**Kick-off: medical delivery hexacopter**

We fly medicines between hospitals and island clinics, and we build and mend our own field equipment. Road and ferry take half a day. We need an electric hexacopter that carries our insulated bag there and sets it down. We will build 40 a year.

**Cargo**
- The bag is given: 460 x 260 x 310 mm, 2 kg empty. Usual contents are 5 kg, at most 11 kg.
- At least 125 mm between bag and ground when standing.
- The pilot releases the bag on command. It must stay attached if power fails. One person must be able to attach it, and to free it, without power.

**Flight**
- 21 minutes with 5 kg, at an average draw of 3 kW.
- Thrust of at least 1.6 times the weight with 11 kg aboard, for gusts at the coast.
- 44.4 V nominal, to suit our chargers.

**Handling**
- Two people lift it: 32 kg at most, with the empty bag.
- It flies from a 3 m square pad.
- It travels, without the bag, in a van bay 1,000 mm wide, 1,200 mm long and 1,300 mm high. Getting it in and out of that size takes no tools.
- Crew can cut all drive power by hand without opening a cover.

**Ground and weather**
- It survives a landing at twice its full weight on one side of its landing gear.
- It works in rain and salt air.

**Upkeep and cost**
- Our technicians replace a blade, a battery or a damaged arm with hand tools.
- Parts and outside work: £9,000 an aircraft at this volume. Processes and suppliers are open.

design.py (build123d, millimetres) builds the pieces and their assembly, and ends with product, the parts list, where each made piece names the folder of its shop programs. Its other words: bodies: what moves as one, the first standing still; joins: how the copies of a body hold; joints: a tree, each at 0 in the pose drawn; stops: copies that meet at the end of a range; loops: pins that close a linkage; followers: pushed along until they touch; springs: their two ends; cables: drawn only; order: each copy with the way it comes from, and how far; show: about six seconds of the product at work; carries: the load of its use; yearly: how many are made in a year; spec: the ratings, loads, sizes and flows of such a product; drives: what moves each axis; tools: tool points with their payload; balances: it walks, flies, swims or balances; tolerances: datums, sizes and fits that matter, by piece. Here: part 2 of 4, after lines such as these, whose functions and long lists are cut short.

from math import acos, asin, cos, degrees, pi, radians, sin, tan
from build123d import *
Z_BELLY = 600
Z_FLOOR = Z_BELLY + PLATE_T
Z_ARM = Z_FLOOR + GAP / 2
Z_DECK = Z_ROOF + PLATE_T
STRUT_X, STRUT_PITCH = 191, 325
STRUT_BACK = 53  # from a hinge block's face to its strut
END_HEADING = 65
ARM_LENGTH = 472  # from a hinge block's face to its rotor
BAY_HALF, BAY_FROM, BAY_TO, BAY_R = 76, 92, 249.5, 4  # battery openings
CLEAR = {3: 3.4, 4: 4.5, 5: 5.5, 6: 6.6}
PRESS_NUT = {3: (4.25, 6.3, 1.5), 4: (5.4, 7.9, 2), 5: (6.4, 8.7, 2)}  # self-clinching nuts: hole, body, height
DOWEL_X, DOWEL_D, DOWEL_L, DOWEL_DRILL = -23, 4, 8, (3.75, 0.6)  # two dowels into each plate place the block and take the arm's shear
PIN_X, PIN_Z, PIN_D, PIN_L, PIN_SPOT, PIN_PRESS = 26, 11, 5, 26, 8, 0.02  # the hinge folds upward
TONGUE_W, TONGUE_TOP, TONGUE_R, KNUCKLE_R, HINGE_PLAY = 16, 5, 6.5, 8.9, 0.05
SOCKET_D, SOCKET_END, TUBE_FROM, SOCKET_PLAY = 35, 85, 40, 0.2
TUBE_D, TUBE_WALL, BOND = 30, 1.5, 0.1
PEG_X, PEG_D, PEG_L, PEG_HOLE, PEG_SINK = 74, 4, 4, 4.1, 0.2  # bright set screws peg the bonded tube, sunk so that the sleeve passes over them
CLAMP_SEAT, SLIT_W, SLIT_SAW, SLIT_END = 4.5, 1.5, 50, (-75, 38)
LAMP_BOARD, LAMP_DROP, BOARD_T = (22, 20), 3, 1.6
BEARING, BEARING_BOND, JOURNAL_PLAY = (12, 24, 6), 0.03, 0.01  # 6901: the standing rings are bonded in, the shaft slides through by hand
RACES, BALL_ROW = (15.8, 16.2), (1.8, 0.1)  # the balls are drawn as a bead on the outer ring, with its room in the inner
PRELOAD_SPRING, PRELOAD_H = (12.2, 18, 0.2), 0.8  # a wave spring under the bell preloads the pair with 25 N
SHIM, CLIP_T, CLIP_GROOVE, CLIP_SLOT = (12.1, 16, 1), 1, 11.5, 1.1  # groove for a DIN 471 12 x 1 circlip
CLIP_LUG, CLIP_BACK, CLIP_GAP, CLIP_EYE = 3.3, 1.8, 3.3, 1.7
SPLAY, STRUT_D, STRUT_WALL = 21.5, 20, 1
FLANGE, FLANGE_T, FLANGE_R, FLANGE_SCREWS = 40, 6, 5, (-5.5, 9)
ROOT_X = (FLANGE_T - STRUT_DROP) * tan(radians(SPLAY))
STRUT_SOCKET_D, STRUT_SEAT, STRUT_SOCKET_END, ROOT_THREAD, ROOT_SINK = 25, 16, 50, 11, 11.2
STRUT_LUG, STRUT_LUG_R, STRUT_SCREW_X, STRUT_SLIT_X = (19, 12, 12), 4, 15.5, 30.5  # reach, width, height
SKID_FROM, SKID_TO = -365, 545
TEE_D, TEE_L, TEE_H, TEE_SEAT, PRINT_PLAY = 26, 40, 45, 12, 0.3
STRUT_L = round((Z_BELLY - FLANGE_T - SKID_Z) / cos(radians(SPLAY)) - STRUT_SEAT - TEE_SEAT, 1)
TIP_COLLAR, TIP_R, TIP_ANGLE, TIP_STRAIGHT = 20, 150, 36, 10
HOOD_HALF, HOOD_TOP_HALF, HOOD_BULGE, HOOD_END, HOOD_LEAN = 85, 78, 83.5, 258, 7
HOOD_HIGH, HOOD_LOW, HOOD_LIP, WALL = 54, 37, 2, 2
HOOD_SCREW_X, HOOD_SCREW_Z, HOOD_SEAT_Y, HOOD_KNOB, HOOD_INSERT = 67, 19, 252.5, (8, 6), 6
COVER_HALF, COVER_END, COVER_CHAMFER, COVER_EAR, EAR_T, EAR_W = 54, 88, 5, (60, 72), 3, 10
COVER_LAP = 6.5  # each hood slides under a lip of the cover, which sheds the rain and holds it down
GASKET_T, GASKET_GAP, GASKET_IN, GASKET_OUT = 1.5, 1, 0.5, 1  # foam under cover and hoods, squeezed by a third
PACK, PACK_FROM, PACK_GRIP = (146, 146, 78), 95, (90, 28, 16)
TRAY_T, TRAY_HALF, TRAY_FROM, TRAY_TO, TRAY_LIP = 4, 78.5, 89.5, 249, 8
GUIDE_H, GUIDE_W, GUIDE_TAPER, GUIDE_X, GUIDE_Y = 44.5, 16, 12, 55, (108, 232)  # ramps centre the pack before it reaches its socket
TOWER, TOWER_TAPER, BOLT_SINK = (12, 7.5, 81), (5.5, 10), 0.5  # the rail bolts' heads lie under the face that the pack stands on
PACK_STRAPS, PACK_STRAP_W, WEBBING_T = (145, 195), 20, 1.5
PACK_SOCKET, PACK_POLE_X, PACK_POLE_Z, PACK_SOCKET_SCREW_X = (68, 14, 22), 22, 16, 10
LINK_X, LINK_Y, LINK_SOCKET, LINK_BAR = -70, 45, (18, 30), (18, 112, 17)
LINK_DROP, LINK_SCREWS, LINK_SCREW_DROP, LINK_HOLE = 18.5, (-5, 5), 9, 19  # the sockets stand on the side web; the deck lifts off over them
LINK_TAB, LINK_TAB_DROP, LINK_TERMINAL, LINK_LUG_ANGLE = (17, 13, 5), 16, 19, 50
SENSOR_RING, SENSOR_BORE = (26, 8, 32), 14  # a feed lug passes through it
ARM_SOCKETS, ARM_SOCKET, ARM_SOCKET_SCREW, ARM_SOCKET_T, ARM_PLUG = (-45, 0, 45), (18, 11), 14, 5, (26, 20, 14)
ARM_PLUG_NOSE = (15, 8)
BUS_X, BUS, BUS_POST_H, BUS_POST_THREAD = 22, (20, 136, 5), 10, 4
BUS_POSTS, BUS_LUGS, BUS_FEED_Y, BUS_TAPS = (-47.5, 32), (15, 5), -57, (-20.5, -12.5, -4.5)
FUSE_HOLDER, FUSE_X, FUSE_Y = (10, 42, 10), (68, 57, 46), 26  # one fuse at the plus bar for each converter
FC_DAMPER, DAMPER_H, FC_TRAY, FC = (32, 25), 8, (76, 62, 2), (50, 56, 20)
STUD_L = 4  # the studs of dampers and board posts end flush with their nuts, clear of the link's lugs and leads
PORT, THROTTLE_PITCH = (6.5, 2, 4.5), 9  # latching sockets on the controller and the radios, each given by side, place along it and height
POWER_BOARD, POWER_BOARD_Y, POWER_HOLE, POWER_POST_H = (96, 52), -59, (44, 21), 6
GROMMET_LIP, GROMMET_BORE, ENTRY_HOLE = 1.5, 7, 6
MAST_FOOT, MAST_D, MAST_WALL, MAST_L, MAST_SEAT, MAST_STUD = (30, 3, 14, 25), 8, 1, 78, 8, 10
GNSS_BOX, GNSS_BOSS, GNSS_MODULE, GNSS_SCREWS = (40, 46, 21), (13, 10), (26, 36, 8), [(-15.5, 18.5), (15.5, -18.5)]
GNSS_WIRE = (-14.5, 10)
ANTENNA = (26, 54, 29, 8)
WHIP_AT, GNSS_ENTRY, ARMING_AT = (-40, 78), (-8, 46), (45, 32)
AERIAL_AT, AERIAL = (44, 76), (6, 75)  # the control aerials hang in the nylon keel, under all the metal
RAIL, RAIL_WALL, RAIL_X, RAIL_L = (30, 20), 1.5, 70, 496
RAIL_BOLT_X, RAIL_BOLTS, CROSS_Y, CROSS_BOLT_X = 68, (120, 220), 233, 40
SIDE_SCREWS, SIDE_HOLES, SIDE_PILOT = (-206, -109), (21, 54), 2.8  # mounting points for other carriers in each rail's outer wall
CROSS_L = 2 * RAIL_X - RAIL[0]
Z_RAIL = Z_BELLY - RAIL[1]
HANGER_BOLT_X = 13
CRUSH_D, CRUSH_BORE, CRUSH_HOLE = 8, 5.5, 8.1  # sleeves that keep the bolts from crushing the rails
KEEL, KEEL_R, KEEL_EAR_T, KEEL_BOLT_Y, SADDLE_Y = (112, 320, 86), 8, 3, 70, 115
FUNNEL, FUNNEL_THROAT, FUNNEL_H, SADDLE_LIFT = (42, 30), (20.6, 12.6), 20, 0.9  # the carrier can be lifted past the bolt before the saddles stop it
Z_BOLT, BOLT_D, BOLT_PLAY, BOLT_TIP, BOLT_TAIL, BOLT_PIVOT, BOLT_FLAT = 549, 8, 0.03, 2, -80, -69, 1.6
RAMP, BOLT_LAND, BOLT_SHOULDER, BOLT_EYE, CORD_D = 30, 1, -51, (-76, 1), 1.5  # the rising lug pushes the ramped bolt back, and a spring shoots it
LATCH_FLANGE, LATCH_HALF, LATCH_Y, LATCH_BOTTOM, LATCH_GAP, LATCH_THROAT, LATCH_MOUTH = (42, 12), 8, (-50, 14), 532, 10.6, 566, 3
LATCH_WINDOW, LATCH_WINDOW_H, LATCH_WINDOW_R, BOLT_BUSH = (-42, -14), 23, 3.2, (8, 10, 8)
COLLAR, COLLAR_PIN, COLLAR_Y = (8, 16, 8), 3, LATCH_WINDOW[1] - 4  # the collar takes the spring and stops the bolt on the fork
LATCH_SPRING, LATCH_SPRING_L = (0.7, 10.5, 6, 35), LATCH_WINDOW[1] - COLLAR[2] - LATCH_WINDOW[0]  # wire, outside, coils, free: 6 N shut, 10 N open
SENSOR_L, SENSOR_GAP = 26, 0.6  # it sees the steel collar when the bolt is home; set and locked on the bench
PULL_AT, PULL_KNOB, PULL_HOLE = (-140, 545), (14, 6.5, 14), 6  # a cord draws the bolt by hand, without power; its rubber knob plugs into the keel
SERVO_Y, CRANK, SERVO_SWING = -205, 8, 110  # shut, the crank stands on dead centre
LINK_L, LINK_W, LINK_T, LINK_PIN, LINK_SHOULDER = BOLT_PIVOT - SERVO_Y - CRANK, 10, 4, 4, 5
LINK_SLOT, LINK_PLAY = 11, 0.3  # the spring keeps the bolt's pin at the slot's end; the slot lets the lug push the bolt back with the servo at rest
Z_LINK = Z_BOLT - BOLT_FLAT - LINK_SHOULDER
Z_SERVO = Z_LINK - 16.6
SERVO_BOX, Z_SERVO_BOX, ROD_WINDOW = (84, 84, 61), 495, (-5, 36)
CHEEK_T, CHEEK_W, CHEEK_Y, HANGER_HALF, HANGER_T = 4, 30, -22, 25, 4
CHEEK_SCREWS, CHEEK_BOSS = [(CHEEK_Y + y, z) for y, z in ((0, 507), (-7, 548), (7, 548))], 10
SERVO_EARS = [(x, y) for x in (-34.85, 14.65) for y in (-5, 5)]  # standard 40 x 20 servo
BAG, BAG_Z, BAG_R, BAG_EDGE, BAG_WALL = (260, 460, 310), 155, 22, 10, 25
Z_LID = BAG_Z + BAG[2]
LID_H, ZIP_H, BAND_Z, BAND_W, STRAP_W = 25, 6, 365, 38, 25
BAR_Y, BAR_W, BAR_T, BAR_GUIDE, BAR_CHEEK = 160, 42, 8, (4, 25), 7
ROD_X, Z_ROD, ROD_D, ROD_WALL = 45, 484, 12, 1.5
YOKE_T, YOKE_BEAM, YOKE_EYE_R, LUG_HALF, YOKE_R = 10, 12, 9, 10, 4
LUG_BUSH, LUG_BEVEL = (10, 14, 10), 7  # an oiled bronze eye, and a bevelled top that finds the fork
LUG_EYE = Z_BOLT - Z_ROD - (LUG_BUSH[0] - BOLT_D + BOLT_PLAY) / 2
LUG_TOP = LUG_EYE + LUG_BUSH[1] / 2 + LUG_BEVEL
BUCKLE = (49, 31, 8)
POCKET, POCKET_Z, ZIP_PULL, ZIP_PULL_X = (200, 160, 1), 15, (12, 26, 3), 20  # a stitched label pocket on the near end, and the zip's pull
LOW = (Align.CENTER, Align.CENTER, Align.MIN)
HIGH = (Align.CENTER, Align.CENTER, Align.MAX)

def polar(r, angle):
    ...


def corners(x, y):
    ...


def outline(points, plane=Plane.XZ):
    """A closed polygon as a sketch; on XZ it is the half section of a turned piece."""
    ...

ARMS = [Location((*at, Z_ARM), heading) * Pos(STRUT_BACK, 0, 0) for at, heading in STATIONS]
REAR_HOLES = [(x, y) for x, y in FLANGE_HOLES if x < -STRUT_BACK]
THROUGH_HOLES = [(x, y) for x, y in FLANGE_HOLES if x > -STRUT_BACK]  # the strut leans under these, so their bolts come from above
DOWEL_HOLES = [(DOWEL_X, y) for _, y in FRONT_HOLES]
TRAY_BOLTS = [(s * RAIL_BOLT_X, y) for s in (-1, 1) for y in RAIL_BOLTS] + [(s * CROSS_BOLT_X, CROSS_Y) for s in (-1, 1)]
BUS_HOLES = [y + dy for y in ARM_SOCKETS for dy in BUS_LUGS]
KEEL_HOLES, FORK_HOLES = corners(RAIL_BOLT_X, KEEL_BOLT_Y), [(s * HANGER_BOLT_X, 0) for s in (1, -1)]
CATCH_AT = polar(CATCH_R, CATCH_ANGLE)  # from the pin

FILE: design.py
# ======================================================================== Landing gear
STRUT_AXIS = Pos(ROOT_X, 0, -FLANGE_T) * Rot(0, 180 - SPLAY, 0)  # its z runs down the strut, its x inboard
MITRE = Rot(0, SPLAY, 0)  # the face of a strut socket that lies on its flange
STRUT_SCREW_Z = STRUT_SOCKET_END - STRUT_LUG[2] / 2


def flange_screw_holes(twist):
    return [polar(ROOT_X + u, twist) for u in FLANGE_SCREWS]


def make_strut_flange(twist=0):
    """Square with its hinge block; the twist turns the socket to lean straight outward."""
    with BuildPart() as flange:
        with BuildSketch():
            RectangleRounded(FLANGE, FLANGE, FLANGE_R)
        extrude(amount=-FLANGE_T)
        with Locations(*[(x + STRUT_BACK, y) for x, y in REAR_HOLES]):
            Hole(CLEAR[4] / 2)
        with Locations(*[(x + STRUT_BACK, y) for x, y in THROUGH_HOLES]):
            Hole(2)
        with Locations(*flange_screw_holes(twist)):
            CounterSinkHole(CLEAR[5] / 2, ROOT_SINK / 2, counter_sink_angle=90)
    return flange.part


def make_left_strut_flange():
    return make_strut_flange(END_HEADING)


def make_right_strut_flange():
    return make_strut_flange(-END_HEADING)


def strut_lug_section():
    with BuildSketch() as section:
        Circle(STRUT_SOCKET_D / 2)
        Rectangle(*STRUT_LUG[:2], align=(Align.MIN, Align.CENTER))
        fillet([v for v in section.vertices() if abs(v.Y) > 1 and v.X < STRUT_SOCKET_D / 2], STRUT_LUG_R)
        fillet(section.vertices().group_by(Axis.X)[-1], 1)
    return section.sketch


def make_strut_socket():
    outer, seat, lug_z = STRUT_SOCKET_D / 2, (STRUT_D + HINGE_PLAY) / 2, STRUT_SOCKET_END - STRUT_LUG[2]
    with BuildPart() as socket:
        with Locations((0, 0, -outer)):
            Cylinder(outer, outer + lug_z, align=LOW)
        extrude(Pos(0, 0, lug_z) * strut_lug_section(), STRUT_LUG[2], dir=(0, 0, 1))
        split(bisect_by=Plane(MITRE))
        revolve(outline([(0, STRUT_SEAT), (seat, STRUT_SEAT), (seat, STRUT_SOCKET_END - 0.5), (seat + 0.5, STRUT_SOCKET_END), (0, STRUT_SOCKET_END)]), Axis.Z, mode=Mode.SUBTRACT)
        with Locations(*[MITRE * Pos(-u, 0, 0) for u in FLANGE_SCREWS]):
            Cylinder(2.5, ROOT_THREAD, align=LOW, mode=Mode.SUBTRACT)
        with BuildSketch(Plane.XZ):
            SlotCenterPoint((STRUT_SLIT_X, STRUT_SOCKET_END), (STRUT_SLIT_X, lug_z), SLIT_SAW)
        extrude(amount=SLIT_W / 2, both=True, mode=Mode.SUBTRACT)
        with Locations(Location((STRUT_SCREW_X, 0, STRUT_SCREW_Z), (-90, 0, 0))):
            Hole(1.5)
            Cylinder(CLEAR[3] / 2, STRUT_LUG[1], align=LOW, mode=Mode.SUBTRACT)
    return socket.part


def make_strut():
    with BuildPart() as strut:
        Cylinder(STRUT_D / 2, STRUT_L, align=LOW)
        Hole(STRUT_D / 2 - STRUT_WALL)
    return strut.part


def make_skid():
    with BuildPart() as skid:
        with BuildSketch(Plane.XZ.offset(-SKID_FROM)):
            Circle(STRUT_D / 2)
            Circle(STRUT_D / 2 - STRUT_WALL, mode=Mode.SUBTRACT)
        extrude(amount=SKID_FROM - SKID_TO)
        with Locations(Plane.YZ):
            with Locations(*[(k * STRUT_PITCH, 0) for k in (-1, 0, 1)]):
                Hole(CLEAR[3] / 2)
    return skid.part


def make_skid_tee():
    bore = (STRUT_D + PRINT_PLAY) / 2
    with BuildPart() as tee:
        Cylinder(TEE_D / 2, TEE_L, rotation=(90, 0, 0))
        Cylinder(TEE_D / 2 - 0.5, TEE_H, align=LOW)
        Cylinder(4.5, TEE_D + 1, rotation=(0, 90, 0))
        Cylinder(bore, TEE_L, rotation=(90, 0, 0), mode=Mode.SUBTRACT)
        with Locations((0, 0, TEE_H)):
            Hole(bore, TEE_H - TEE_SEAT)
        with Locations(Plane.YZ):
            Hole(CLEAR[3] / 2)
    return tee.part


def make_skid_tip():
    with BuildPart() as tip:
        with BuildLine(Plane.YZ) as spine:
            bend = JernArc((0, 0), (1, 0), TIP_R, TIP_ANGLE)
            PolarLine(bend @ 1, TIP_STRAIGHT, TIP_ANGLE)
        with BuildSketch(Plane.XZ):
            Circle(STRUT_D / 2)
            Circle(STRUT_D / 2 - 2.5, mode=Mode.SUBTRACT)
        sweep(path=spine.line)
        with BuildSketch(Plane.XZ.offset(-3)):
            Circle(TEE_D / 2)
            Circle(STRUT_D / 2 - 1, mode=Mode.SUBTRACT)
        extrude(amount=TIP_COLLAR + 3)
        with BuildSketch(Plane.XZ):
            Circle((STRUT_D + PRINT_PLAY) / 2)
        extrude(amount=TIP_COLLAR, mode=Mode.SUBTRACT)
    return tip.part


def make_skid_plug():
    stem = (STRUT_D - BOND) / 2 - STRUT_WALL
    with BuildPart() as plug:
        revolve(outline([(0, -4), (STRUT_D / 2 - 2, -4), (STRUT_D / 2, -2), (STRUT_D / 2, 0), (stem, 0), (stem, 12), (6, 12), (6, 0), (0, 0)]), Axis.Z)
    return plug.part


# ======================================================================== Fuselage
def hood_section(inset):
    with BuildSketch(Plane.XZ) as section:
        with BuildLine():
            ThreePointArc((HOOD_HALF - inset, 0), (HOOD_BULGE - inset, HOOD_HIGH / 2), (HOOD_TOP_HALF - inset, HOOD_HIGH))
            Polyline((HOOD_TOP_HALF - inset, HOOD_HIGH), (0, HOOD_HIGH), (0, 0), (HOOD_HALF - inset, 0))
        make_face()
        mirror(about=Plane.YZ)
    return section.sketch


def hood_body(inset):
    """The sloping hood as a solid, or with an inset the room under it; it is open toward the cover."""
    start = COVER_END + PRINT_PLAY
    with BuildPart() as body:
        extrude(hood_section(inset), HOOD_END, dir=(0, 1, 0))
        extrude(outline([(start, 0), (HOOD_END - inset, 0), (HOOD_END - HOOD_LEAN - inset, HOOD_LOW - WALL), (start, HOOD_HIGH - WALL)], Plane.YZ),
                HOOD_HALF, both=True, mode=Mode.INTERSECT)
    return body.part


def gasket_plan():
    """A strip under every wall that stands on the deck, and a collar round each link socket."""
    inset = WALL + GASKET_IN
    with BuildSketch() as plan:
        Rectangle(2 * (COVER_HALF + GASKET_OUT), 2 * COVER_END)
        with Locations(*[Location((0, s * (COVER_END - inset)), 90 - 90 * s) for s in (1, -1)]):
            Rectangle(2 * (HOOD_HALF + GASKET_OUT), HOOD_END + GASKET_OUT - COVER_END + inset, align=(Align.CENTER, Align.MIN))
        with Locations(*[(LINK_X + 1, s * LINK_Y) for s in (1, -1)]):
            RectangleRounded(2 * (-LINK_X - COVER_HALF), LINK_SOCKET[0] + 10, 3)
        Rectangle(2 * (COVER_HALF - inset), 2 * (COVER_END - inset), mode=Mode.SUBTRACT)
        with Locations(*[Location((0, s * (COVER_END + GASKET_OUT)), 90 - 90 * s) for s in (1, -1)]):
            Rectangle(2 * (HOOD_HALF - inset), HOOD_END - inset - COVER_END - GASKET_OUT, align=(Align.CENTER, Align.MIN), mode=Mode.SUBTRACT)
        with Locations(*[(LINK_X, s * LINK_Y) for s in (1, -1)]):
            RectangleRounded(LINK_SOCKET[0] - 0.6, LINK_SOCKET[0] - 0.6, 3, mode=Mode.SUBTRACT)
    return plan.sketch


def make_deck_gasket():
    with BuildPart() as gasket:
        extrude(gasket_plan(), GASKET_T, dir=(0, 0, 1))
    return gasket.part


def make_battery_hood():
    start, brow, slab = COVER_END + PRINT_PLAY, HOOD_END - HOOD_LEAN + HOOD_LIP, WALL + 0.5
    with BuildPart() as hood:
        add(hood_body(0))
        add(hood_body(WALL), mode=Mode.SUBTRACT)
        extrude(outline([(start, HOOD_HIGH), (brow, HOOD_LOW), (brow, HOOD_LOW - slab), (start, HOOD_HIGH - slab)], Plane.YZ), HOOD_TOP_HALF + 2 * HOOD_LIP, both=True)
        screws = [Location((s * HOOD_SCREW_X, HOOD_SEAT_Y, HOOD_SCREW_Z), (-90, 0, 0)) for s in (-1, 1)]
        with Locations(*screws):
            with Locations((0, 0, 0.5)):
                Cylinder(HOOD_KNOB[0] / 2 + WALL, HOOD_SEAT_Y - TRAY_TO + 0.5, align=HIGH)
            Cylinder(HOOD_KNOB[0] / 2 + 0.4, HOOD_LEAN, align=LOW, mode=Mode.SUBTRACT)
            Cylinder(CLEAR[4] / 2, HOOD_LEAN, align=HIGH, mode=Mode.SUBTRACT)
        Box(3 * HOOD_HALF, 3 * HOOD_END, GASKET_GAP, align=LOW, mode=Mode.SUBTRACT)
    return hood.part


def cover_gable():
    """The wall that closes a hood's inner end, with the lip over its roof and a rib inside each of its sides."""
    back, under, tip = COVER_END - WALL, HOOD_HIGH + PRINT_PLAY, COVER_END + COVER_LAP
    with BuildPart() as gable:
        extrude(Pos(0, COVER_END, 0) * hood_section(WALL + PRINT_PLAY), COVER_LAP - WALL, dir=(0, 1, 0))
        extrude(Pos(0, COVER_END, 0) * hood_section(2 * WALL + PRINT_PLAY), COVER_LAP, dir=(0, 1, 0), mode=Mode.SUBTRACT)
        with Locations((0, 0, HOOD_HIGH - 2 * WALL)):
            Box(3 * HOOD_HALF, 3 * COVER_END, 2 * WALL, align=LOW, mode=Mode.SUBTRACT)
        extrude(Pos(0, back, 0) * hood_section(0), WALL, dir=(0, 1, 0))
        extrude(outline([(back, HOOD_HIGH - WALL), (COVER_END, HOOD_HIGH - WALL), (COVER_END, under), (tip, under), (tip, under + WALL), (back, under + WALL)], Plane.YZ),
                HOOD_TOP_HALF + 2 * HOOD_LIP, both=True)
    return gable.part


def make_avionics_cover():
    gable = cover_gable()
    with BuildPart() as cover:
        Box(2 * COVER_HALF, 2 * COVER_END, HOOD_HIGH, align=LOW)
        chamfer(cover.edges().filter_by(Axis.Y).group_by(Axis.Z)[-1], COVER_CHAMFER)
        offset(amount=-WALL, openings=cover.faces().sort_by(Axis.Z)[0], kind=Kind.INTERSECTION)
        with PolarLocations(0, 2):
            add(gable)
        with Locations((0, 0, HOOD_HIGH - WALL)):  # a rib and a pad under the mast
            Box(2 * (COVER_HALF - COVER_CHAMFER), 3, 2, align=HIGH)
            Cylinder(MAST_FOOT[0] / 2, 2, align=HIGH)
        with BuildSketch():
            with Locations(*corners(*COVER_EAR)):
                Circle(EAR_W / 2)
            with Locations(*corners((COVER_EAR[0] + COVER_HALF - 1) / 2, COVER_EAR[1])):
                Rectangle(COVER_EAR[0] - COVER_HALF + 1, EAR_W)
        extrude(amount=EAR_T)
        with BuildSketch():  # only the ears stand on the deck; the walls stand on the gasket
            Rectangle(2 * (COVER_HALF + GASKET_OUT + PRINT_PLAY), 2 * COVER_END)
            with Locations((0, COVER_END), (0, -COVER_END)):
                Rectangle(3 * HOOD_HALF, 2 * COVER_LAP)
        extrude(amount=GASKET_GAP, mode=Mode.SUBTRACT)
        with Locations(*corners(*COVER_EAR)):
            Hole(CLEAR[3] / 2)
        with Locations((0, 0), WHIP_AT):
            Hole(CLEAR[6] / 2)
        with Locations(GNSS_ENTRY):
            Hole(ENTRY_HOLE / 2)
        with Locations(Location((COVER_HALF, *ARMING_AT), (0, 90, 0))):
            Hole(3.6, 2 * WALL)
    return cover.part


def guide_section(face, mouth, back, height, taper, plane):
    """An upright with a ramp at its top that leads from mouth to face."""
    return outline([(back, 0), (face, 0), (face, height - taper), (mouth, height), (back, height)], plane)


def make_battery_tray():
    side, tower = PACK[0] / 2 + PRINT_PLAY, TRAY_TO - TOWER[1]
    with BuildPart() as tray:
        with BuildSketch():
            with Locations((0, (TRAY_FROM + TRAY_TO) / 2)):
                RectangleRounded(2 * TRAY_HALF, TRAY_TO - TRAY_FROM, BAY_R)
            with Locations((-32, 170), (32, 170)):
                RectangleRounded(48, 100, 8, mode=Mode.SUBTRACT)
        extrude(amount=TRAY_T)
        for s in (-1, 1):
            extrude(guide_section(tower, tower + TOWER_TAPER[0], TRAY_TO, TOWER[2], TOWER_TAPER[1], Plane.YZ.offset(s * HOOD_SCREW_X)), TOWER[0] / 2, both=True)
            extrude(guide_section(PACK_FROM - PRINT_PLAY, BAY_FROM - PRINT_PLAY, TRAY_FROM, GUIDE_H, GUIDE_TAPER, Plane.YZ.offset(s * GUIDE_X)), GUIDE_W / 2, both=True)
            for y in GUIDE_Y:
                extrude(guide_section(s * side, s * (BAY_HALF + PRINT_PLAY), s * TRAY_HALF, GUIDE_H, GUIDE_TAPER, Plane.XZ.offset(-y)), GUIDE_W / 2, both=True)
        with Locations((0, TRAY_TO, 0)):
            Box(2 * HOOD_SCREW_X, TOWER[1], TRAY_T + TRAY_LIP, align=(Align.CENTER, Align.MAX, Align.MIN))
        with Locations(*[(0, y, 0) for y in PACK_STRAPS]):
            Box(2 * TRAY_HALF, PACK_STRAP_W + 1, WEBBING_T + PRINT_PLAY, align=LOW, mode=Mode.SUBTRACT)
        with Locations(*[Location((s * PACK[0] / 2, y, 0), 90 - 90 * s) for s in (-1, 1) for y in PACK_STRAPS]):
            Box(TRAY_HALF, PACK_STRAP_W + 1, TRAY_T, align=(Align.MIN, Align.CENTER, Align.MIN), mode=Mode.SUBTRACT)
        with Locations(*[(x, y, TRAY_T) for x, y in TRAY_BOLTS]):
            CounterSinkHole(CLEAR[4] / 2, 4.5 + BOLT_SINK, counter_sink_angle=90)
        with Locations(*[Location((s * PACK_SOCKET_SCREW_X, PACK_FROM + PACK_SOCKET[1] / 2, 0), (180, 0, 0)) for s in (-1, 1)]):
            CounterSinkHole(CLEAR[3] / 2, 3.36, counter_sink_angle=90)
        with Locations(*[Location((s * HOOD_SCREW_X, TRAY_TO, Z_DECK + HOOD_SCREW_Z - Z_FLOOR), (-90, 0, 0)) for s in (-1, 1)]):
            Hole(2.5, TOWER[1])
    return tray.part


def make_battery():
    with BuildPart() as pack:
        Box(*PACK, align=(Align.CENTER, Align.MIN, Align.MIN))
        fillet(pack.edges().filter_by(Axis.Y), 3)
        Box(PACK_SOCKET[0] + 1.6, PACK_SOCKET[1] + 0.8, PACK_SOCKET[2], align=(Align.CENTER, Align.MIN, Align.MIN), mode=Mode.SUBTRACT)
        with Locations(*[(s * PACK_POLE_X, PACK_SOCKET[1] / 2, PACK_SOCKET[2]) for s in (-1, 1)]):
            Box(2, 8, 10, align=HIGH)
        with Locations((0, PACK_SOCKET[1] / 2, PACK_SOCKET[2])):  # data pins
            Box(12, 3, 6, align=HIGH)
        with Locations((0, sum(PACK_STRAPS) / 2 - PACK_FROM, PACK[2])):  # a sunk handle between the straps
            Box(*PACK_GRIP, align=HIGH, mode=Mode.SUBTRACT)
            Box(PACK_GRIP[0], 8, 4, align=HIGH)
    return pack.part


def make_battery_socket():
    with BuildPart() as socket:
        Box(*PACK_SOCKET, align=(Align.CENTER, Align.MIN, Align.MIN))
        chamfer(socket.edges().group_by(Axis.Z)[-1], 1.5)
        with Locations(*[(s * PACK_POLE_X, PACK_SOCKET[1] / 2, PACK_SOCKET[2]) for s in (-1, 1)]):
            Box(2, 8, 11, align=HIGH, mode=Mode.SUBTRACT)
        with Locations((0, PACK_SOCKET[1] / 2, PACK_SOCKET[2])):
            Box(12, 3, 7, align=HIGH, mode=Mode.SUBTRACT)
        with Locations(*[(s * PACK_POLE_X, -2, PACK_POLE_Z) for s in (-1, 1)]):
            Cylinder(4.5, 4, rotation=(90, 0, 0))
        with Locations(*[(s * PACK_SOCKET_SCREW_X, PACK_SOCKET[1] / 2) for s in (-1, 1)]):
            Cylinder(1.5, 8, align=LOW, mode=Mode.SUBTRACT)
    return socket.part


def make_battery_strap():
    height = PACK[2] + TRAY_T - WEBBING_T - PRINT_PLAY
    with BuildPart() as strap:
        with BuildSketch(Plane.XZ):
            with Locations((0, height / 2)):
                RectangleRounded(PACK[0] + 2 * WEBBING_T, height + 2 * WEBBING_T, 2)
                Rectangle(PACK[0], height, mode=Mode.SUBTRACT)
        extrude(amount=PACK_STRAP_W / 2, both=True)
    return strap.part


def make_link_socket():
    """Origin at the height of the deck; its back lies on the side web, and its terminal points inward."""
    width, height = LINK_SOCKET
    with BuildPart() as socket:
        with Locations((0, 0, height)):
            Box(width, width, height + LINK_DROP, align=HIGH)
        fillet(socket.edges().filter_by(Axis.Z), 3)
        with Locations((width / 2 - 3, 0, -LINK_TAB_DROP)):
            Box(LINK_TAB[0] + 3, *LINK_TAB[1:], align=(Align.MIN, Align.CENTER, Align.MAX))
        with Locations((LINK_TERMINAL, 0)):
            Hole(2.5)
        with Locations((0, 0, height)):
            Hole(4, 20)
        with Locations(*[Location((-width / 2, y, -LINK_SCREW_DROP), (0, -90, 0)) for y in LINK_SCREWS]):
            Hole(1.5, 6)
    return socket.part


def make_power_link():
    with BuildPart() as link:
        with Locations((0, 0, 4)):
            Box(*LINK_BAR, align=LOW)
        fillet(link.edges(), 2)
        with Locations((0, -LINK_Y), (0, LINK_Y)):
            Cylinder(6, 4, align=LOW)
            Cylinder(4, 18, align=HIGH)
    return link.part


def arm_plug_nose():
    """Keyed: square at the plus pole, which lies toward +x, and round at the minus pole."""
    with BuildSketch() as nose:
        SlotOverall(*ARM_PLUG_NOSE)
        Rectangle(ARM_PLUG_NOSE[0] / 2, ARM_PLUG_NOSE[1], align=(Align.MIN, Align.CENTER))
    return nose.sketch


def make_arm_socket():
    """On the web's outer face; z points outward."""
    with BuildPart() as socket:
        with BuildSketch():
            RectangleRounded(2 * ARM_SOCKET_SCREW + 8, ARM_SOCKET[1] + 5, 3)
        extrude(amount=ARM_SOCKET_T)
        with BuildSketch():
            RectangleRounded(*ARM_SOCKET, 2)
        extrude(amount=-10)
        with Locations((-5, 0, -10), (5, 0, -10)):
            Cylinder(2.8, 3, align=HIGH)
        extrude(Pos(0, 0, ARM_SOCKET_T) * arm_plug_nose(), 11, dir=(0, 0, -1), mode=Mode.SUBTRACT)
        with Locations((-ARM_SOCKET_SCREW, 0), (ARM_SOCKET_SCREW, 0)):
            Hole(1.5)
    return socket.part


def make_arm_plug():
    with BuildPart() as plug:
        with BuildSketch():
            RectangleRounded(*ARM_PLUG[1:], 4)
        extrude(amount=ARM_PLUG[0])
        extrude(arm_plug_nose(), 10, dir=(0, 0, -1))
    return plug.part


def make_bus_bar():
    with BuildPart() as bar:
        Box(*BUS, align=LOW)
        with Locations(*[(0, y) for y in BUS_HOLES]):
            Hole(2)
        with Locations(*[(0, y) for y in BUS_TAPS]):
            Hole(1.5)
        with Locations((0, BUS_FEED_Y)):
            Hole(2.5)
        with Locations(*[(0, y) for y in BUS_POSTS]):
            Hole(CLEAR[3] / 2)
    return bar.part


def make_insulator():
    """Two blind inserts: the live screw above never comes near the one in the plate."""
    with BuildPart() as post:
        Cylinder(4.5, BUS_POST_H, align=LOW)
        with Locations((0, 0, 0), (0, 0, BUS_POST_H - BUS_POST_THREAD)):
            Cylinder(1.5, BUS_POST_THREAD, align=LOW, mode=Mode.SUBTRACT)
    return post.part


def make_ring_lug(hole, width, reach, thickness, barrel):
    with BuildPart() as lug:
        with BuildSketch():
            Circle(width / 2)
            Rectangle(reach - 6, barrel, align=(Align.MIN, Align.CENTER))
        extrude(amount=thickness)
        with Locations((reach - 5, 0, barrel / 2 + 0.1)):
            Cylinder(barrel / 2 - 0.1, 10, rotation=(0, 90, 0))
        Hole(hole / 2)
    return lug.part


def make_current_sensor():
    with BuildPart() as sensor:
        Box(*SENSOR_RING, align=LOW)
        with Locations(Plane.XZ):
            with Locations((0, TRAY_T + PACK_POLE_Z)):
                Hole(SENSOR_BORE / 2)
    return sensor.part


def make_fuse_holder():
    with BuildPart() as holder:
        Box(*FUSE_HOLDER, align=LOW)
        fillet(holder.edges().filter_by(Axis.Y), 2)
    return holder.part


def make_controller_tray():
    with BuildPart() as tray:
        with BuildSketch():
            RectangleRounded(*FC_TRAY[:2], 6)
            RectangleRounded(30, 30, 5, mode=Mode.SUBTRACT)
        extrude(amount=FC_TRAY[2])
        with Locations(*corners(*FC_DAMPER)):
            Hole(CLEAR[3] / 2)
    return tray.part


def make_power_board():
    with BuildPart() as board:
        Box(*POWER_BOARD, BOARD_T, align=LOW)
        with Locations(*corners(*POWER_HOLE)):
            Hole(1.6)
    return board.part


def port_place(size, turn, along, z):
    """A socket's mouth on one side of a cased unit: turn 0 is the near side; y points into the unit."""
    return Rot(0, 0, turn) * Pos(along, -size[turn % 180 == 0] / 2 - PORT[1], z)


def make_cased_unit(size, ports):
    with BuildPart() as unit:
        Box(*size, align=LOW)
        fillet(unit.edges().filter_by(Axis.Z), 2)
        with Locations(*[port_place(size, *port) for port in ports]):
            Box(*PORT, align=(Align.CENTER, Align.MIN, Align.CENTER))
    return unit.part


def make_stud_post(d, height):
    """A damper or standoff: M3 stud below, tapped M3 above."""
    with BuildPart() as post:
        Cylinder(d / 2, height, align=LOW)
        Cylinder(1.5, STUD_L, align=HIGH)
        with Locations((0, 0, height)):
            Hole(1.5, 5)
    return post.part


def make_mast_foot():
    flange, flange_t, neck, height = MAST_FOOT
    bore = (MAST_D + BOND) / 2
    with BuildPart() as foot:
        revolve(outline([(0, -MAST_STUD), (2.3, -MAST_STUD), (3, 0.7 - MAST_STUD), (3, -2), (2.3, -2), (2.3, 0), (flange / 2, 0), (flange / 2, 1.5), (neck / 2 + 2, flange_t), (neck / 2, flange_t + 2), (neck / 2, height - 1.5),
                         (neck / 2 - 1.5, height), (bore, height), (bore, MAST_SEAT), (0, MAST_SEAT)]), Axis.Z)
    return foot.part


def make_mast():
    with BuildPart() as mast:
        Cylinder(MAST_D / 2, MAST_L, align=LOW)
        Hole(MAST_D / 2 - MAST_WALL)
    return mast.part


def make_receiver_box():
    length, width, height = GNSS_BOX
    with BuildPart() as box:
        Box(*GNSS_BOX, align=LOW)
        fillet(box.edges().filter_by(Axis.Z), 2)
        Cone(GNSS_BOSS[0] / 2 - 1, GNSS_BOSS[0] / 2 + 1, GNSS_BOSS[1], align=HIGH)
        with BuildSketch(Plane.XY.offset(height)):
            Rectangle(length - 2 * WALL, width - 2 * WALL)
            with Locations(*GNSS_SCREWS):
                Rectangle(6.5, 6.5, mode=Mode.SUBTRACT)
        extrude(amount=WALL - height, mode=Mode.SUBTRACT)
        Cylinder((MAST_D + PRINT_PLAY) / 2, GNSS_BOSS[1], align=HIGH, mode=Mode.SUBTRACT)
        with Locations(*[(x, y, height) for x, y in GNSS_SCREWS]):
            Hole(1.15, 10)
        with Locations(GNSS_WIRE):
            Cylinder(2.5, 2 * WALL, mode=Mode.SUBTRACT)
        with Locations((0, -width / 2, height / 2)):  # round recess in the near face
            Cylinder(3.5, WALL, rotation=(90, 0, 0), mode=Mode.SUBTRACT)
    return box.part


def make_receiver_lid():
    with BuildPart() as lid:
        with BuildSketch():
            RectangleRounded(*GNSS_BOX[:2], 2)
        extrude(amount=WALL)
        Hole(CLEAR[6] / 2)
        with Locations(*GNSS_SCREWS):
            Hole(1.6)
    return lid.part


def make_gnss_receiver():
    with BuildPart() as module:
        Box(GNSS_MODULE[0] - 4, *GNSS_MODULE[1:], align=LOW)
        Cylinder(4.5, GNSS_BOX[2] - WALL, align=LOW)
        Cylinder(3.175, GNSS_BOX[2] + 6, align=LOW)  # SMA socket, 1/4-36
    return module.part


def make_gnss_antenna():
    d, height, collar, collar_h = ANTENNA
    with BuildPart() as antenna:
        revolve(outline([(3.175, 0), (collar / 2, 0), (collar / 2, collar_h), (d / 2, collar_h + 3), (d / 2, height - 1.5), (d / 2 - 1.5, height), (0, height), (0, 7), (3.175, 7)]), Axis.Z)
    return antenna.part


def make_whip_antenna():
    with BuildPart() as whip:
        Cylinder(3, 8, align=HIGH)
        Cylinder(4.5, 3, align=LOW)
        Cylinder(2, 12, align=LOW)
        with Locations(Location((0, 0, 11), (0, 20, 0))):
            Cylinder(2.5, 38, align=LOW)
    return whip.part


def make_control_aerial():
    with BuildPart() as aerial:
        Cylinder(3, 8, align=HIGH)
        Cylinder(4.5, 3, align=LOW)
        Cylinder(AERIAL[0] / 2, AERIAL[1], align=LOW)
        fillet(aerial.edges().sort_by(Axis.Z)[-1], 2)
    return aerial.part


def make_arming_switch():
    with BuildPart() as switch:
        revolve(outline([(0, -14), (4.75, -14), (4.75, -WALL), (3.5, -WALL), (3.5, 3), (2, 3), (2, 8), (0, 8)]), Axis.Z)
        with Locations((0, 0, -14)):
            Box(6, 0.6, 5, align=HIGH)
    return switch.part


# ======================================================================== Release
def rail_section():
    with BuildSketch() as section:
        Rectangle(*RAIL)
        Rectangle(RAIL[0] - 2 * RAIL_WALL, RAIL[1] - 2 * RAIL_WALL, mode=Mode.SUBTRACT)
    return section.sketch


def make_rail():
    with BuildPart() as rail:
        extrude(Plane.XZ * rail_section(), RAIL_L / 2, both=True)
        with Locations(*[(RAIL_BOLT_X - RAIL_X, s * y, RAIL[1] / 2) for s in (-1, 1) for y in (KEEL_BOLT_Y, *RAIL_BOLTS)]):
            CounterBoreHole(CLEAR[4] / 2, CRUSH_HOLE / 2, RAIL_WALL)
        with Locations(*[Location((RAIL[0] / 2, y, 0), (0, 90, 0)) for y in SIDE_SCREWS + SIDE_HOLES]):
            Hole(SIDE_PILOT / 2, RAIL_WALL)
    return rail.part


def make_cross_rail():
    with BuildPart() as rail:
        extrude(Plane.YZ * rail_section(), CROSS_L / 2, both=True)
        with Locations(*[(s * CROSS_BOLT_X, 0, RAIL[1] / 2) for s in (-1, 1)]):
            CounterBoreHole(CLEAR[4] / 2, CRUSH_HOLE / 2, RAIL_WALL)
        with Locations(*[Location((s * HANGER_BOLT_X, RAIL[0] / 2, 0), (-90, 0, 0)) for s in (-1, 1)]):
            CounterBoreHole(PRESS_NUT[4][0] / 2, CRUSH_HOLE / 2, RAIL_WALL)
    return rail.part


def make_latch_rail():
    with BuildPart() as rail:
        extrude(Plane.YZ * rail_section(), CROSS_L / 2, both=True)
        for x, d in ((CROSS_BOLT_X, 4), (HANGER_BOLT_X, 5)):
            with Locations((-x, 0, RAIL[1] / 2), (x, 0, RAIL[1] / 2)):
                CounterBoreHole(CLEAR[d] / 2, CRUSH_HOLE / 2, RAIL_WALL)
    return rail.part


def make_rail_sleeve(across=RAIL[1]):
    with BuildPart() as sleeve:
        Cylinder(CRUSH_D / 2, across - RAIL_WALL, align=HIGH)
        chamfer(sleeve.edges().sort_by(Axis.Z)[0], 0.3)
        Hole(CRUSH_BORE / 2)
    return sleeve.part


def make_hanger_sleeve():
    return make_rail_sleeve(RAIL[0])

def make_latch_fork():
    """Origin on the bolt's axis, in the middle of the gap."""
    top, bottom, throat, half = Z_RAIL - Z_BOLT, LATCH_BOTTOM - Z_BOLT, LATCH_THROAT - Z_BOLT, LATCH_GAP / 2
    with BuildPart() as fork:
        with Locations((0, LATCH_Y[0], top)):
            Box(LATCH_FLANGE[0], LATCH_Y[1] - LATCH_Y[0], LATCH_FLANGE[1], align=(Align.CENTER, Align.MIN, Align.MAX))
            Box(2 * LATCH_HALF, LATCH_Y[1] - LATCH_Y[0], top - bottom, align=(Align.CENTER, Align.MIN, Align.MAX))
        with BuildSketch(Plane.YZ):
            Polygon((-half, throat), (-half, bottom + LATCH_MOUTH), (-half - LATCH_MOUTH, bottom), (half + LATCH_MOUTH, bottom), (half, bottom + LATCH_MOUTH), (half, throat), align=None)
            with Locations((sum(LATCH_WINDOW) / 2, 0)):
                RectangleRounded(LATCH_WINDOW[1] - LATCH_WINDOW[0], LATCH_WINDOW_H, LATCH_WINDOW_R)
        extrude(amount=LATCH_FLANGE[0], both=True, mode=Mode.SUBTRACT)
        with Locations(Plane.XZ.offset(-LATCH_Y[0])):
            CounterSinkHole(BOLT_BUSH[1] / 2, BOLT_BUSH[1] / 2 + 0.4, -LATCH_Y[0], 90)
        with Locations((0, COLLAR_Y, 0)):
            Cylinder(2.5, -bottom, align=HIGH, mode=Mode.SUBTRACT)
        with Locations(*FORK_HOLES):
            Hole(CLEAR[5] / 2)
    return fork.part


def make_latch_bolt():
    """Ramp and flat are on its underside."""
    r = (BOLT_D - BOLT_PLAY) / 2
    with BuildPart() as bolt:
        revolve(outline([(0, BOLT_TAIL), (r - 0.4, BOLT_TAIL), (r, BOLT_TAIL + 0.4), (r, BOLT_TIP - 0.4), (r - 0.4, BOLT_TIP), (0, BOLT_TIP)], Plane.XY), Axis.Y)
        extrude(outline([(BOLT_TIP, r - BOLT_LAND), (BOLT_TIP - BOLT_D * tan(radians(RAMP)), r - BOLT_LAND - BOLT_D), (BOLT_TIP, r - BOLT_LAND - BOLT_D)], Plane.YZ),
                BOLT_D, both=True, mode=Mode.SUBTRACT)
        with Locations((0, BOLT_SHOULDER, -BOLT_FLAT)):
            Box(BOLT_D, -BOLT_TAIL, BOLT_D, align=(Align.CENTER, Align.MAX, Align.MAX), mode=Mode.SUBTRACT)
        with Locations((0, BOLT_PIVOT)):
            Hole(1.5)
        with Locations(Plane.YZ):
            with Locations((COLLAR_Y, 0)):
                Hole((COLLAR_PIN - PIN_PRESS) / 2)
            with Locations(BOLT_EYE):
                Hole(1)
    return bolt.part


def make_bolt_collar():
    with BuildPart() as collar:
        Cylinder(COLLAR[1] / 2, COLLAR[2], rotation=(90, 0, 0))
        Cylinder(COLLAR[0] / 2, COLLAR[2], rotation=(90, 0, 0), mode=Mode.SUBTRACT)
        with Locations(Plane.YZ):
            Hole(COLLAR_PIN / 2)
    return collar.part


def make_latch_spring():
    wire, outside = LATCH_SPRING[:2]
    with BuildPart() as spring:
        Cylinder(outside / 2, LATCH_SPRING_L, align=LOW)
        Hole(outside / 2 - wire)
    return spring.part


def make_push_rod():
    """Origin on the crank pin."""
    with BuildPart() as rod:
        with BuildSketch():
            SlotCenterPoint((LINK_L / 2, 0), (0, 0), LINK_W)
            SlotCenterPoint((LINK_L - LINK_SLOT / 2, 0), (LINK_L, 0), LINK_PIN + LINK_PLAY, mode=Mode.SUBTRACT)
        extrude(amount=LINK_T)
        Hole((LINK_PIN + HINGE_PLAY) / 2)
    return rod.part


def make_pull_knob():
    head, stem, length = PULL_KNOB
    with BuildPart() as knob:
        Cylinder(head / 2, 3, align=LOW)
        with Locations((0, 0, 3)):
            Cone(stem / 2 + 1, head / 2, 8, align=LOW)
        Cylinder(stem / 2, length, align=HIGH)
        Hole(1)
    return knob.part


def make_latch_sensor():
    with BuildPart() as sensor:
        Cylinder(2.5, SENSOR_L, align=LOW)
    return sensor.part


def make_keel():
    """Fairing round the latch, with a funnel for the lug and four saddles that steady the carrier."""
    width, length, depth = KEEL
    with BuildPart() as keel:
        with BuildSketch():
            RectangleRounded(width, length, KEEL_R)
        extrude(amount=-depth)
        offset(amount=-WALL, openings=keel.faces().sort_by(Axis.Z)[-1])
        with Locations(*[(0, y, -depth) for y in (-SADDLE_Y, SADDLE_Y)]):
            Box(width - WALL, 3, 25, align=LOW)
        with Locations(*[(x, y, 0) for x, y in corners((RAIL_BOLT_X + width / 2 + 8 - WALL) / 2, KEEL_BOLT_Y)]):
            Box(RAIL_BOLT_X + 8 - width / 2 + WALL, 24, KEEL_EAR_T, align=HIGH)
        with Locations(*KEEL_HOLES):
            Hole(CLEAR[4] / 2)
        with Locations(*[(x, y, -depth) for x, y in corners(ROD_X, SADDLE_Y)]):
            Box(ROD_D + 6, 16, Z_RAIL - depth - Z_ROD - 2, align=HIGH)
        with Locations(*[(s * ROD_X, 0, Z_ROD + SADDLE_LIFT - Z_RAIL) for s in (-1, 1)]):
            Cylinder(ROD_D / 2 + PRINT_PLAY, length, rotation=(90, 0, 0), mode=Mode.SUBTRACT)
        for grow, mode in ((2 * WALL + 1, Mode.ADD), (0, Mode.SUBTRACT)):
            for z, (x, y) in ((-depth, FUNNEL), (FUNNEL_H - depth, FUNNEL_THROAT)):
                with BuildSketch(Plane.XY.offset(z)):
                    Rectangle(x + grow, y + grow)
            loft(mode=mode)
        with Locations((ROD_WINDOW[0], -length / 2, 0)):
            Box(ROD_WINDOW[1], 3 * WALL, Z_RAIL - Z_LINK + 8, align=HIGH, mode=Mode.SUBTRACT)
        with Locations(Location((width / 2, PULL_AT[0], PULL_AT[1] - Z_RAIL), (0, 90, 0))):
            Cylinder(PULL_HOLE / 2 + WALL, 3 * WALL, align=HIGH)
            Hole(PULL_HOLE / 2, 3 * WALL)
    return keel.part


def make_servo_box():
    """Origin on the servo's axis at the box's underside; the servo's long end points to -x."""
    width, length, height = SERVO_BOX
    shelf = Z_SERVO - Z_SERVO_BOX
    with BuildPart() as box:
        with BuildSketch():
            RectangleRounded(width, length, 5)
        extrude(amount=height)
        offset(amount=-WALL, openings=box.faces().sort_by(Axis.Z)[-1])
        with Locations(*[(x, 0, 0) for x in {x for x, _ in SERVO_EARS}]):
            Box(7.5, 20, shelf, align=LOW)
        with Locations((SERVO_EARS[-1][0], 0, WALL)):
            Box(8, 5, 12, align=LOW, mode=Mode.SUBTRACT)
        with Locations(*[(x, y, shelf) for x, y in SERVO_EARS]):
            Hole(1.4, 12)
        screws = [Location((s * width / 2, y, z - Z_SERVO_BOX), (0, s * 90, 0)) for s in (-1, 1) for y, z in CHEEK_SCREWS]
        with Locations(*screws):
            Cylinder(4, CHEEK_BOSS, align=HIGH)
            Hole(1.15, CHEEK_BOSS)
        with Locations((ROD_WINDOW[0], length / 2, height)):
            Box(ROD_WINDOW[1], 3 * WALL, Z_SERVO_BOX + height - Z_LINK + 5, align=HIGH, mode=Mode.SUBTRACT)
    return box.part


def make_servo_hanger():
    """The box's lid, with a cheek down each side and a neck up to the cross rail; origin as for the box."""
    width, length, height = SERVO_BOX
    face = -CROSS_Y - RAIL[0] / 2 - SERVO_Y
    with BuildPart() as hanger:
        with BuildSketch(Plane.XY.offset(height)):
            RectangleRounded(width, length, 5)
        extrude(amount=3)
        with Locations(*[(s * (width / 2 + CHEEK_T / 2), CHEEK_Y, height + 3) for s in (-1, 1)]):
            Box(CHEEK_T, CHEEK_W, height - 2, align=HIGH)
        with Locations((0, face - HANGER_T, height)):
            Box(2 * HANGER_HALF, HANGER_T, Z_BELLY - 1 - Z_SERVO_BOX - height, align=(Align.CENTER, Align.MIN, Align.MIN))
            Box(2 * HANGER_HALF, HANGER_T + RAIL[0], Z_RAIL - Z_SERVO_BOX - height, align=(Align.CENTER, Align.MIN, Align.MIN))
        with Locations((0, face + RAIL[0], height + 3)):
            Box(2 * (HANGER_HALF - HANGER_T), RAIL[0], Z_RAIL - Z_SERVO_BOX - height - 6, align=(Align.CENTER, Align.MAX, Align.MIN), mode=Mode.SUBTRACT)
        with Locations(Plane.XZ):
            with Locations(*[(s * HANGER_BOLT_X, Z_RAIL + RAIL[1] / 2 - Z_SERVO_BOX) for s in (-1, 1)]):
                Hole(CLEAR[4] / 2)
        with Locations(Plane.YZ):
            with Locations(*[(y, z - Z_SERVO_BOX) for y, z in CHEEK_SCREWS]):
                Hole(1.6)
    return hanger.part


def make_servo_case():
    middle = -10.1
    with BuildPart() as case:
        with Locations((middle, 0, -26.7)):
            Box(40.4, 20, 36.7, align=LOW)
        fillet(case.edges().filter_by(Axis.Z), 1)
        with BuildSketch():
            with Locations((middle, 0)):
                RectangleRounded(54.5, 20, 1.6)
            with Locations(*SERVO_EARS):
                Circle(2.2, mode=Mode.SUBTRACT)
        extrude(amount=2.5)
        with Locations((0, 0, 10)):
            Cylinder(6.5, 1.6, align=LOW)
        with Locations((0, 0, 11.6)):
            Hole(3.15, 2)
    return case.part


def make_servo_output():
    with BuildPart() as output:
        with Locations((0, 0, 9.6)):
            Cylinder(2.95, 5.8, align=LOW)
    return output.part


def make_servo_arm():
    with BuildPart() as arm:
        with BuildSketch(Plane.XY.offset(12.1)):
            Circle(5)
            SlotCenterPoint((CRANK / 2, 0), (CRANK, 0), 7)
        extrude(amount=4.5)
        with Locations((0, 0, 15.4)):
            Hole(2.95, 4)
        with Locations((CRANK, 0)):
            Hole(1.5)
    return arm.part


# ======================================================================== Cargo
def yoke_plan():
    with BuildSketch() as plan:
        Rectangle(2 * ROD_X, YOKE_BEAM)
        Rectangle(2 * LUG_HALF, LUG_TOP - LUG_HALF, align=(Align.CENTER, Align.MIN))
        with Locations((-ROD_X, 0), (ROD_X, 0)):
            Circle(YOKE_EYE_R)
        fillet([v for v in plan.vertices() if abs(abs(v.Y) - YOKE_BEAM / 2) < 0.01], YOKE_R)
        with Locations((0, LUG_TOP - LUG_HALF)):
            Circle(LUG_HALF)
    return plan.sketch


def make_carrier_yoke():
    """Lies flat: x across the aircraft, y up; origin between the rods."""
    face, bevel = YOKE_T / 2, LUG_BEVEL * tan(radians(RAMP))
    with BuildPart() as yoke:
        extrude(yoke_plan(), face, both=True)
        for s in (-1, 1):
            extrude(outline([(LUG_TOP - LUG_BEVEL, s * face), (LUG_TOP, s * face), (LUG_TOP, s * (face - bevel))], Plane.YZ), LUG_HALF, both=True, mode=Mode.SUBTRACT)
        with Locations((-ROD_X, 0), (ROD_X, 0)):
            Hole((ROD_D + BOND) / 2)
        with Locations((0, LUG_EYE)):
            Hole(LUG_BUSH[1] / 2)
    return yoke.part


def make_carrier_rod():
    with BuildPart() as rod:
        Cylinder(ROD_D / 2, 2 * BAR_Y + BAR_W)
        Hole(ROD_D / 2 - ROD_WALL)
    return rod.part


def make_carrier_bar():
    half, rise = BAG[0] / 2, Z_ROD - Z_LID
    with BuildPart() as bar:
        with BuildSketch(Plane.XZ) as section:
            Polygon((-half - BAR_GUIDE[0], -BAR_GUIDE[1]), (-half, -BAR_GUIDE[1]), (-half, 0), (half, 0), (half, -BAR_GUIDE[1]), (half + BAR_GUIDE[0], -BAR_GUIDE[1]),
                    (half + BAR_GUIDE[0], BAR_T), (-half - BAR_GUIDE[0], BAR_T), align=None)
            fillet(section.vertices().group_by(Axis.Y)[-1], 6)
        extrude(amount=BAR_W / 2, both=True)
        for s in (-1, 1):
            with BuildSketch(Plane.XZ.offset(s * (BAR_W - BAR_CHEEK) / 2)):
                with Locations((-ROD_X, rise), (ROD_X, rise)):
                    Circle(ROD_D / 2 + 2.5)
                with Locations((-ROD_X, BAR_T - 1), (ROD_X, BAR_T - 1)):
                    Polygon((-ROD_D - 6, 0), (ROD_D + 6, 0), (ROD_D / 2 + 2, rise - BAR_T + 4), (-ROD_D / 2 - 2, rise - BAR_T + 4), align=None)
                with Locations(*[(k * (half - 30), BAR_T + 1) for k in (-1, 1)]):  # rims that keep the strap in its lane
                    Rectangle(54, 4)
            extrude(amount=BAR_CHEEK / 2, both=True)
        with Locations(Plane.XZ):
            with Locations((-ROD_X, rise), (ROD_X, rise)):
                Hole((ROD_D + PRINT_PLAY) / 2)
    return bar.part


def bag_plan(grow=0, z=0):
    with BuildSketch(Plane.XY.offset(z)) as plan:
        RectangleRounded(BAG[0] + 2 * grow, BAG[1] + 2 * grow, max(BAG_R + grow, 5))
    return plan.sketch


def make_bag():
    height = BAG[2] - LID_H - ZIP_H
    with BuildPart() as bag:
        extrude(bag_plan(), height)
        fillet(bag.edges().group_by(Axis.Z)[0], BAG_EDGE)
        extrude(bag_plan(-BAG_WALL, BAG_WALL), height, mode=Mode.SUBTRACT)
        with BuildSketch(Plane.XZ.offset(BAG[1] / 2)):
            with Locations((0, POCKET_Z + POCKET[1] / 2)):
                RectangleRounded(*POCKET[:2], 4)
        extrude(amount=POCKET[2])
    return bag.part


def make_bag_lid():
    with BuildPart() as lid:
        extrude(bag_plan(), LID_H)
        fillet(lid.edges().group_by(Axis.Z)[-1], BAG_EDGE)
    return lid.part


def make_bag_ring(inner, outer, height):
    with BuildPart() as ring:
        extrude(bag_plan(outer), height)
        extrude(bag_plan(inner), height, mode=Mode.SUBTRACT)
    return ring.part


def make_bag_zip():
    width, length, thickness = ZIP_PULL
    with BuildPart() as zip_band:
        add(make_bag_ring(-BAG_WALL, -0.5, ZIP_H))
        with Locations((ZIP_PULL_X, -BAG[1] / 2, 0)):
            Box(width / 2, thickness, ZIP_H, align=LOW)
        with BuildSketch(Plane.XZ.offset(BAG[1] / 2)):
            with Locations((ZIP_PULL_X, (ZIP_H - length) / 2)):
                RectangleRounded(width, length, 4)
        extrude(amount=thickness)
    return zip_band.part


def make_bag_handle():
    with BuildPart() as handle:
        with BuildSketch(Plane.YZ):
            with BuildLine():
                FilletPolyline((-85, 0), (-85, 60), (-30, 108), (30, 108), (85, 60), (85, 0), radius=30)
            trace(line_width=STRAP_W)
        extrude(amount=WEBBING_T)
    return handle.part


def strap_loop(half, plane, buckle):
    """Webbing drawn tight round a symmetric outline; half: its corners on one side as (across, z, radius)."""
    points = half + [(-u, z, r) for u, z, r in reversed(half)]
    with BuildPart() as strap:
        with BuildSketch(plane) as loop:
            Polygon(*[p[:2] for p in points], align=None)
            for u, z, r in points:
                if r:
                    fillet(loop.vertices().sort_by_distance((u, z, 0))[0], r)
            inside = loop.sketch_local
            offset(amount=WEBBING_T)
            add(inside, mode=Mode.SUBTRACT)
        extrude(amount=STRAP_W / 2, both=True)
        with BuildSketch(buckle):
            RectangleRounded(*BUCKLE[:2], 4)
            with Locations((-3, -BUCKLE[1] / 2 - 4), (-3, BUCKLE[1] / 2 + 4)):
                Circle(8, mode=Mode.SUBTRACT)
            with Locations((5 - BUCKLE[0] / 2, 0), (BUCKLE[0] / 2 - 5, 0)):
                Rectangle(3.5, STRAP_W - 1, mode=Mode.SUBTRACT)
        extrude(amount=BUCKLE[2])
    return strap.part


def make_cross_strap():
    side = BAG[0] / 2 + BAR_GUIDE[0]
    return strap_loop([(BAG[0] / 2, BAG_Z, BAG_EDGE), (side, Z_LID - BAR_GUIDE[1] - 70, 0), (side, Z_LID + BAR_T, 6)], Plane.XZ,
                      Plane((side + 1, 0, BAND_Z + BAND_W), (0, 0, 1), (1, 0, 0)))


def make_long_strap():
    end, lane = BAG[1] / 2 + WEBBING_T, BAR_Y + BAR_W / 2
    return strap_loop([(lane, BAG_Z - WEBBING_T, 0), (end, BAG_Z - 0.5, BAG_EDGE), (end, Z_LID, BAG_EDGE), (lane, Z_LID + BAR_T + WEBBING_T, 0)], Plane.YZ,
                      Plane((0, end + 1, BAND_Z - BAND_W), (0, 0, 1), (0, 1, 0)))


# ======================================================================== Standard parts
def make_cap_screw(d, length):
    head, key = {3: (5.5, 2.5), 4: (7, 3), 5: (8.5, 4)}[d]
    with BuildPart() as screw:
        Cylinder(head / 2, d, align=LOW)
        Cylinder(d / 2, length, align=HIGH)
        with BuildSketch(Plane.XY.offset(d)):
            RegularPolygon(key / 2, 6, major_radius=False)
        extrude(amount=-0.55 * d, mode=Mode.SUBTRACT)
    return screw.part


def make_button_screw(d, length):
    head, height, key = 1.9 * d, 0.55 * d, {3: 2, 4: 2.5, 5: 3, 6: 4}[d]
    with BuildPart() as screw:
        revolve(outline([(0, -length), (d / 2, -length), (d / 2, 0), (head / 2, 0), (head / 2, 0.2 * height), (0.38 * head, 0.7 * height), (0.24 * head, height), (0, height)]), Axis.Z)
        with BuildSketch(Plane.XY.offset(height)):
            RegularPolygon(key / 2, 6, major_radius=False)
        extrude(amount=-0.6 * height, mode=Mode.SUBTRACT)
    return screw.part


def make_countersunk_screw(d, length):
    with BuildPart() as screw:
        revolve(outline([(0, -length), (d / 2, -length), (d / 2, -0.62 * d), (1.12 * d, 0), (0, 0)]), Axis.Z)
        with BuildSketch():
            RegularPolygon(0.32 * d, 6, major_radius=False)
        extrude(amount=-0.4 * d, mode=Mode.SUBTRACT)
    return screw.part


def make_tapping_screw(d, length):
    with BuildPart() as screw:
        revolve(outline([(0, -length), (0.1 * d, -length), (d / 2, 0.8 * d - length), (d / 2, 0), (0.95 * d, 0), (0.95 * d, 0.48 * d), (0.62 * d, 0.83 * d), (0, 0.83 * d)]), Axis.Z)
    return screw.part


def make_shoulder_screw(d, length, thread, thread_length, head, head_h):
    with BuildPart() as screw:
        revolve(outline([(0, -thread_length), (thread / 2, -thread_length), (thread / 2, 0), (d / 2, 0), (d / 2, length), (head / 2, length), (head / 2, length + head_h), (0, length + head_h)]), Axis.Z)
        with BuildSketch(Plane.XY.offset(length + head_h)):
            RegularPolygon(d / 4, 6, major_radius=False)
        extrude(amount=-head_h / 2, mode=Mode.SUBTRACT)
    return screw.part


def make_nut(d, across, height):
    with BuildPart() as nut:
        with BuildSketch():
            RegularPolygon(across / 2, 6, major_radius=False)
            Circle(d / 2, mode=Mode.SUBTRACT)
        extrude(amount=height)
    return nut.part


def make_ring(bore, outside, height):
    with BuildPart() as ring:
        Cylinder(outside / 2, height, align=LOW)
        Hole(bore / 2)
    return ring.part


def make_insert(d, length):
    with BuildPart() as insert:
        Cylinder((d + 1) / 2, length, align=HIGH)
        Hole(d / 2)
    return insert.part


def make_hood_screw():
    head, height = HOOD_KNOB
    with BuildPart() as screw:
        Cylinder(head / 2, height, align=LOW)
        with PolarLocations(head / 2, 16):
            Box(0.6, 0.6, height, rotation=(0, 0, 45), align=LOW, mode=Mode.SUBTRACT)
        Cylinder(2, 10, align=HIGH)
    return screw.part


def make_preload_spring():
    bore, outside, sheet = PRELOAD_SPRING
    wave = (PRELOAD_H - sheet) / 2
    rims = [Edge.make_spline([(*polar(d / 2, a), wave * (1 + cos(radians(3 * a)))) for a in range(0, 360, 10)], periodic=True) for d in (bore, outside)]
    with BuildPart() as spring:
        extrude(Face.make_surface_from_curves(*rims), sheet, dir=(0, 0, 1))
    return spring.part


def make_bearing_ring(inner):
    (bore, outside), (bead, room) = (BEARING[0], RACES[0]) if inner else (RACES[1], BEARING[1]), BALL_ROW
    with BuildPart() as ring:
        Cylinder(outside / 2, BEARING[2], align=LOW)
        Hole(bore / 2)
        chamfer([edge for edge in ring.edges().filter_by(GeomType.CIRCLE) if round(2 * edge.radius, 1) in BEARING[:2]], 0.3)
        with Locations((0, 0, BEARING[2] / 2)):
            Torus(RACES[1] / 2 + room, bead / 2 + (room if inner else 0), mode=Mode.SUBTRACT if inner else Mode.ADD)
    return ring.part


def make_circlip():
    inner = CLIP_GROOVE / 2
    with BuildPart() as clip:
        with BuildSketch():
            with Locations((0, 0.2 * CLIP_BACK)):
                Circle(inner + 0.8 * CLIP_BACK)
            Rectangle(3 * CLIP_GAP, inner + CLIP_LUG, align=(Align.CENTER, Align.MAX))
            Circle(inner + CLIP_LUG, mode=Mode.INTERSECT)
            Circle(inner, mode=Mode.SUBTRACT)
            Rectangle(CLIP_GAP, 2 * CLIP_GROOVE, align=(Align.CENTER, Align.MAX), mode=Mode.SUBTRACT)
            with PolarLocations(inner + CLIP_LUG / 2, 2, -117, 54, endpoint=True):
                Circle(CLIP_EYE / 2, mode=Mode.SUBTRACT)
        extrude(amount=-CLIP_T)
    return clip.part


def make_press_nut(d):
    hole, body, height = PRESS_NUT[d]
    with BuildPart() as nut:
        Cylinder(body / 2, height, align=LOW)
        Cylinder(hole / 2, 0.9, align=HIGH)
        Hole(d / 2)
    return nut.part


def make_o_ring(bore, cord):
    with BuildPart() as ring:
        Torus((bore + cord) / 2, cord / 2)
    return ring.part


def make_grommet(hole, bore, panel, stretch=0):
    """Round, or for a slot drawn out along x; the panel lies under z = 0."""
    with BuildPart() as grommet:
        for d, z, height, mode in ((hole + 2 * GROMMET_LIP, 0, GROMMET_LIP, Mode.ADD), (hole, -panel, panel, Mode.ADD), (hole + 2 * GROMMET_LIP, -panel - GROMMET_LIP, GROMMET_LIP, Mode.ADD),
                                   (bore, -panel - GROMMET_LIP, panel + 2 * GROMMET_LIP, Mode.SUBTRACT)):
            with BuildSketch(Plane.XY.offset(z)):
                if stretch:
                    SlotCenterToCenter(stretch, d)
                else:
                    Circle(d / 2)
            extrude(amount=height, mode=mode)
    return grommet.part


def make_pin(d, length):
    with BuildPart() as pin:
        Cylinder(d / 2, length, align=LOW)
        chamfer(pin.edges().filter_by(GeomType.CIRCLE), 0.1 * d)
    return pin.part


def make_set_screw(d, length):
    with BuildPart() as screw:
        Cylinder(d / 2, length, align=HIGH)
        with BuildSketch():
            RegularPolygon(d / 4, 6, major_radius=False)
        extrude(amount=-length / 2, mode=Mode.SUBTRACT)
    return screw.part


# ======================================================================== Places
FLIP = Rot(180, 0, 0)
ENDS = [Rot(0, 0, 0), Rot(0, 0, 180)]  # the far and the near half; the plus and the minus bar
PODS = [arm * Pos(ARM_LENGTH, 0, 0) for arm in ARMS]
PEGS = [arm * Location((PEG_X, s * (SOCKET_D / 2 - PEG_SINK), 0), (-s * 90, 0, 0)) for arm in ARMS for s in (1, -1)]
DOWELS = [arm * Pos(x, y, z - Z_ARM) for arm in ARMS for z in (Z_DECK - DOWEL_L, Z_BELLY) for x, y in DOWEL_HOLES]
CATCHES = [arm * Location((PIN_X + CATCH_AT[0], TONGUE_W / 2, PIN_Z + CATCH_AT[1]), (-90, 0, 0)) for arm in ARMS]
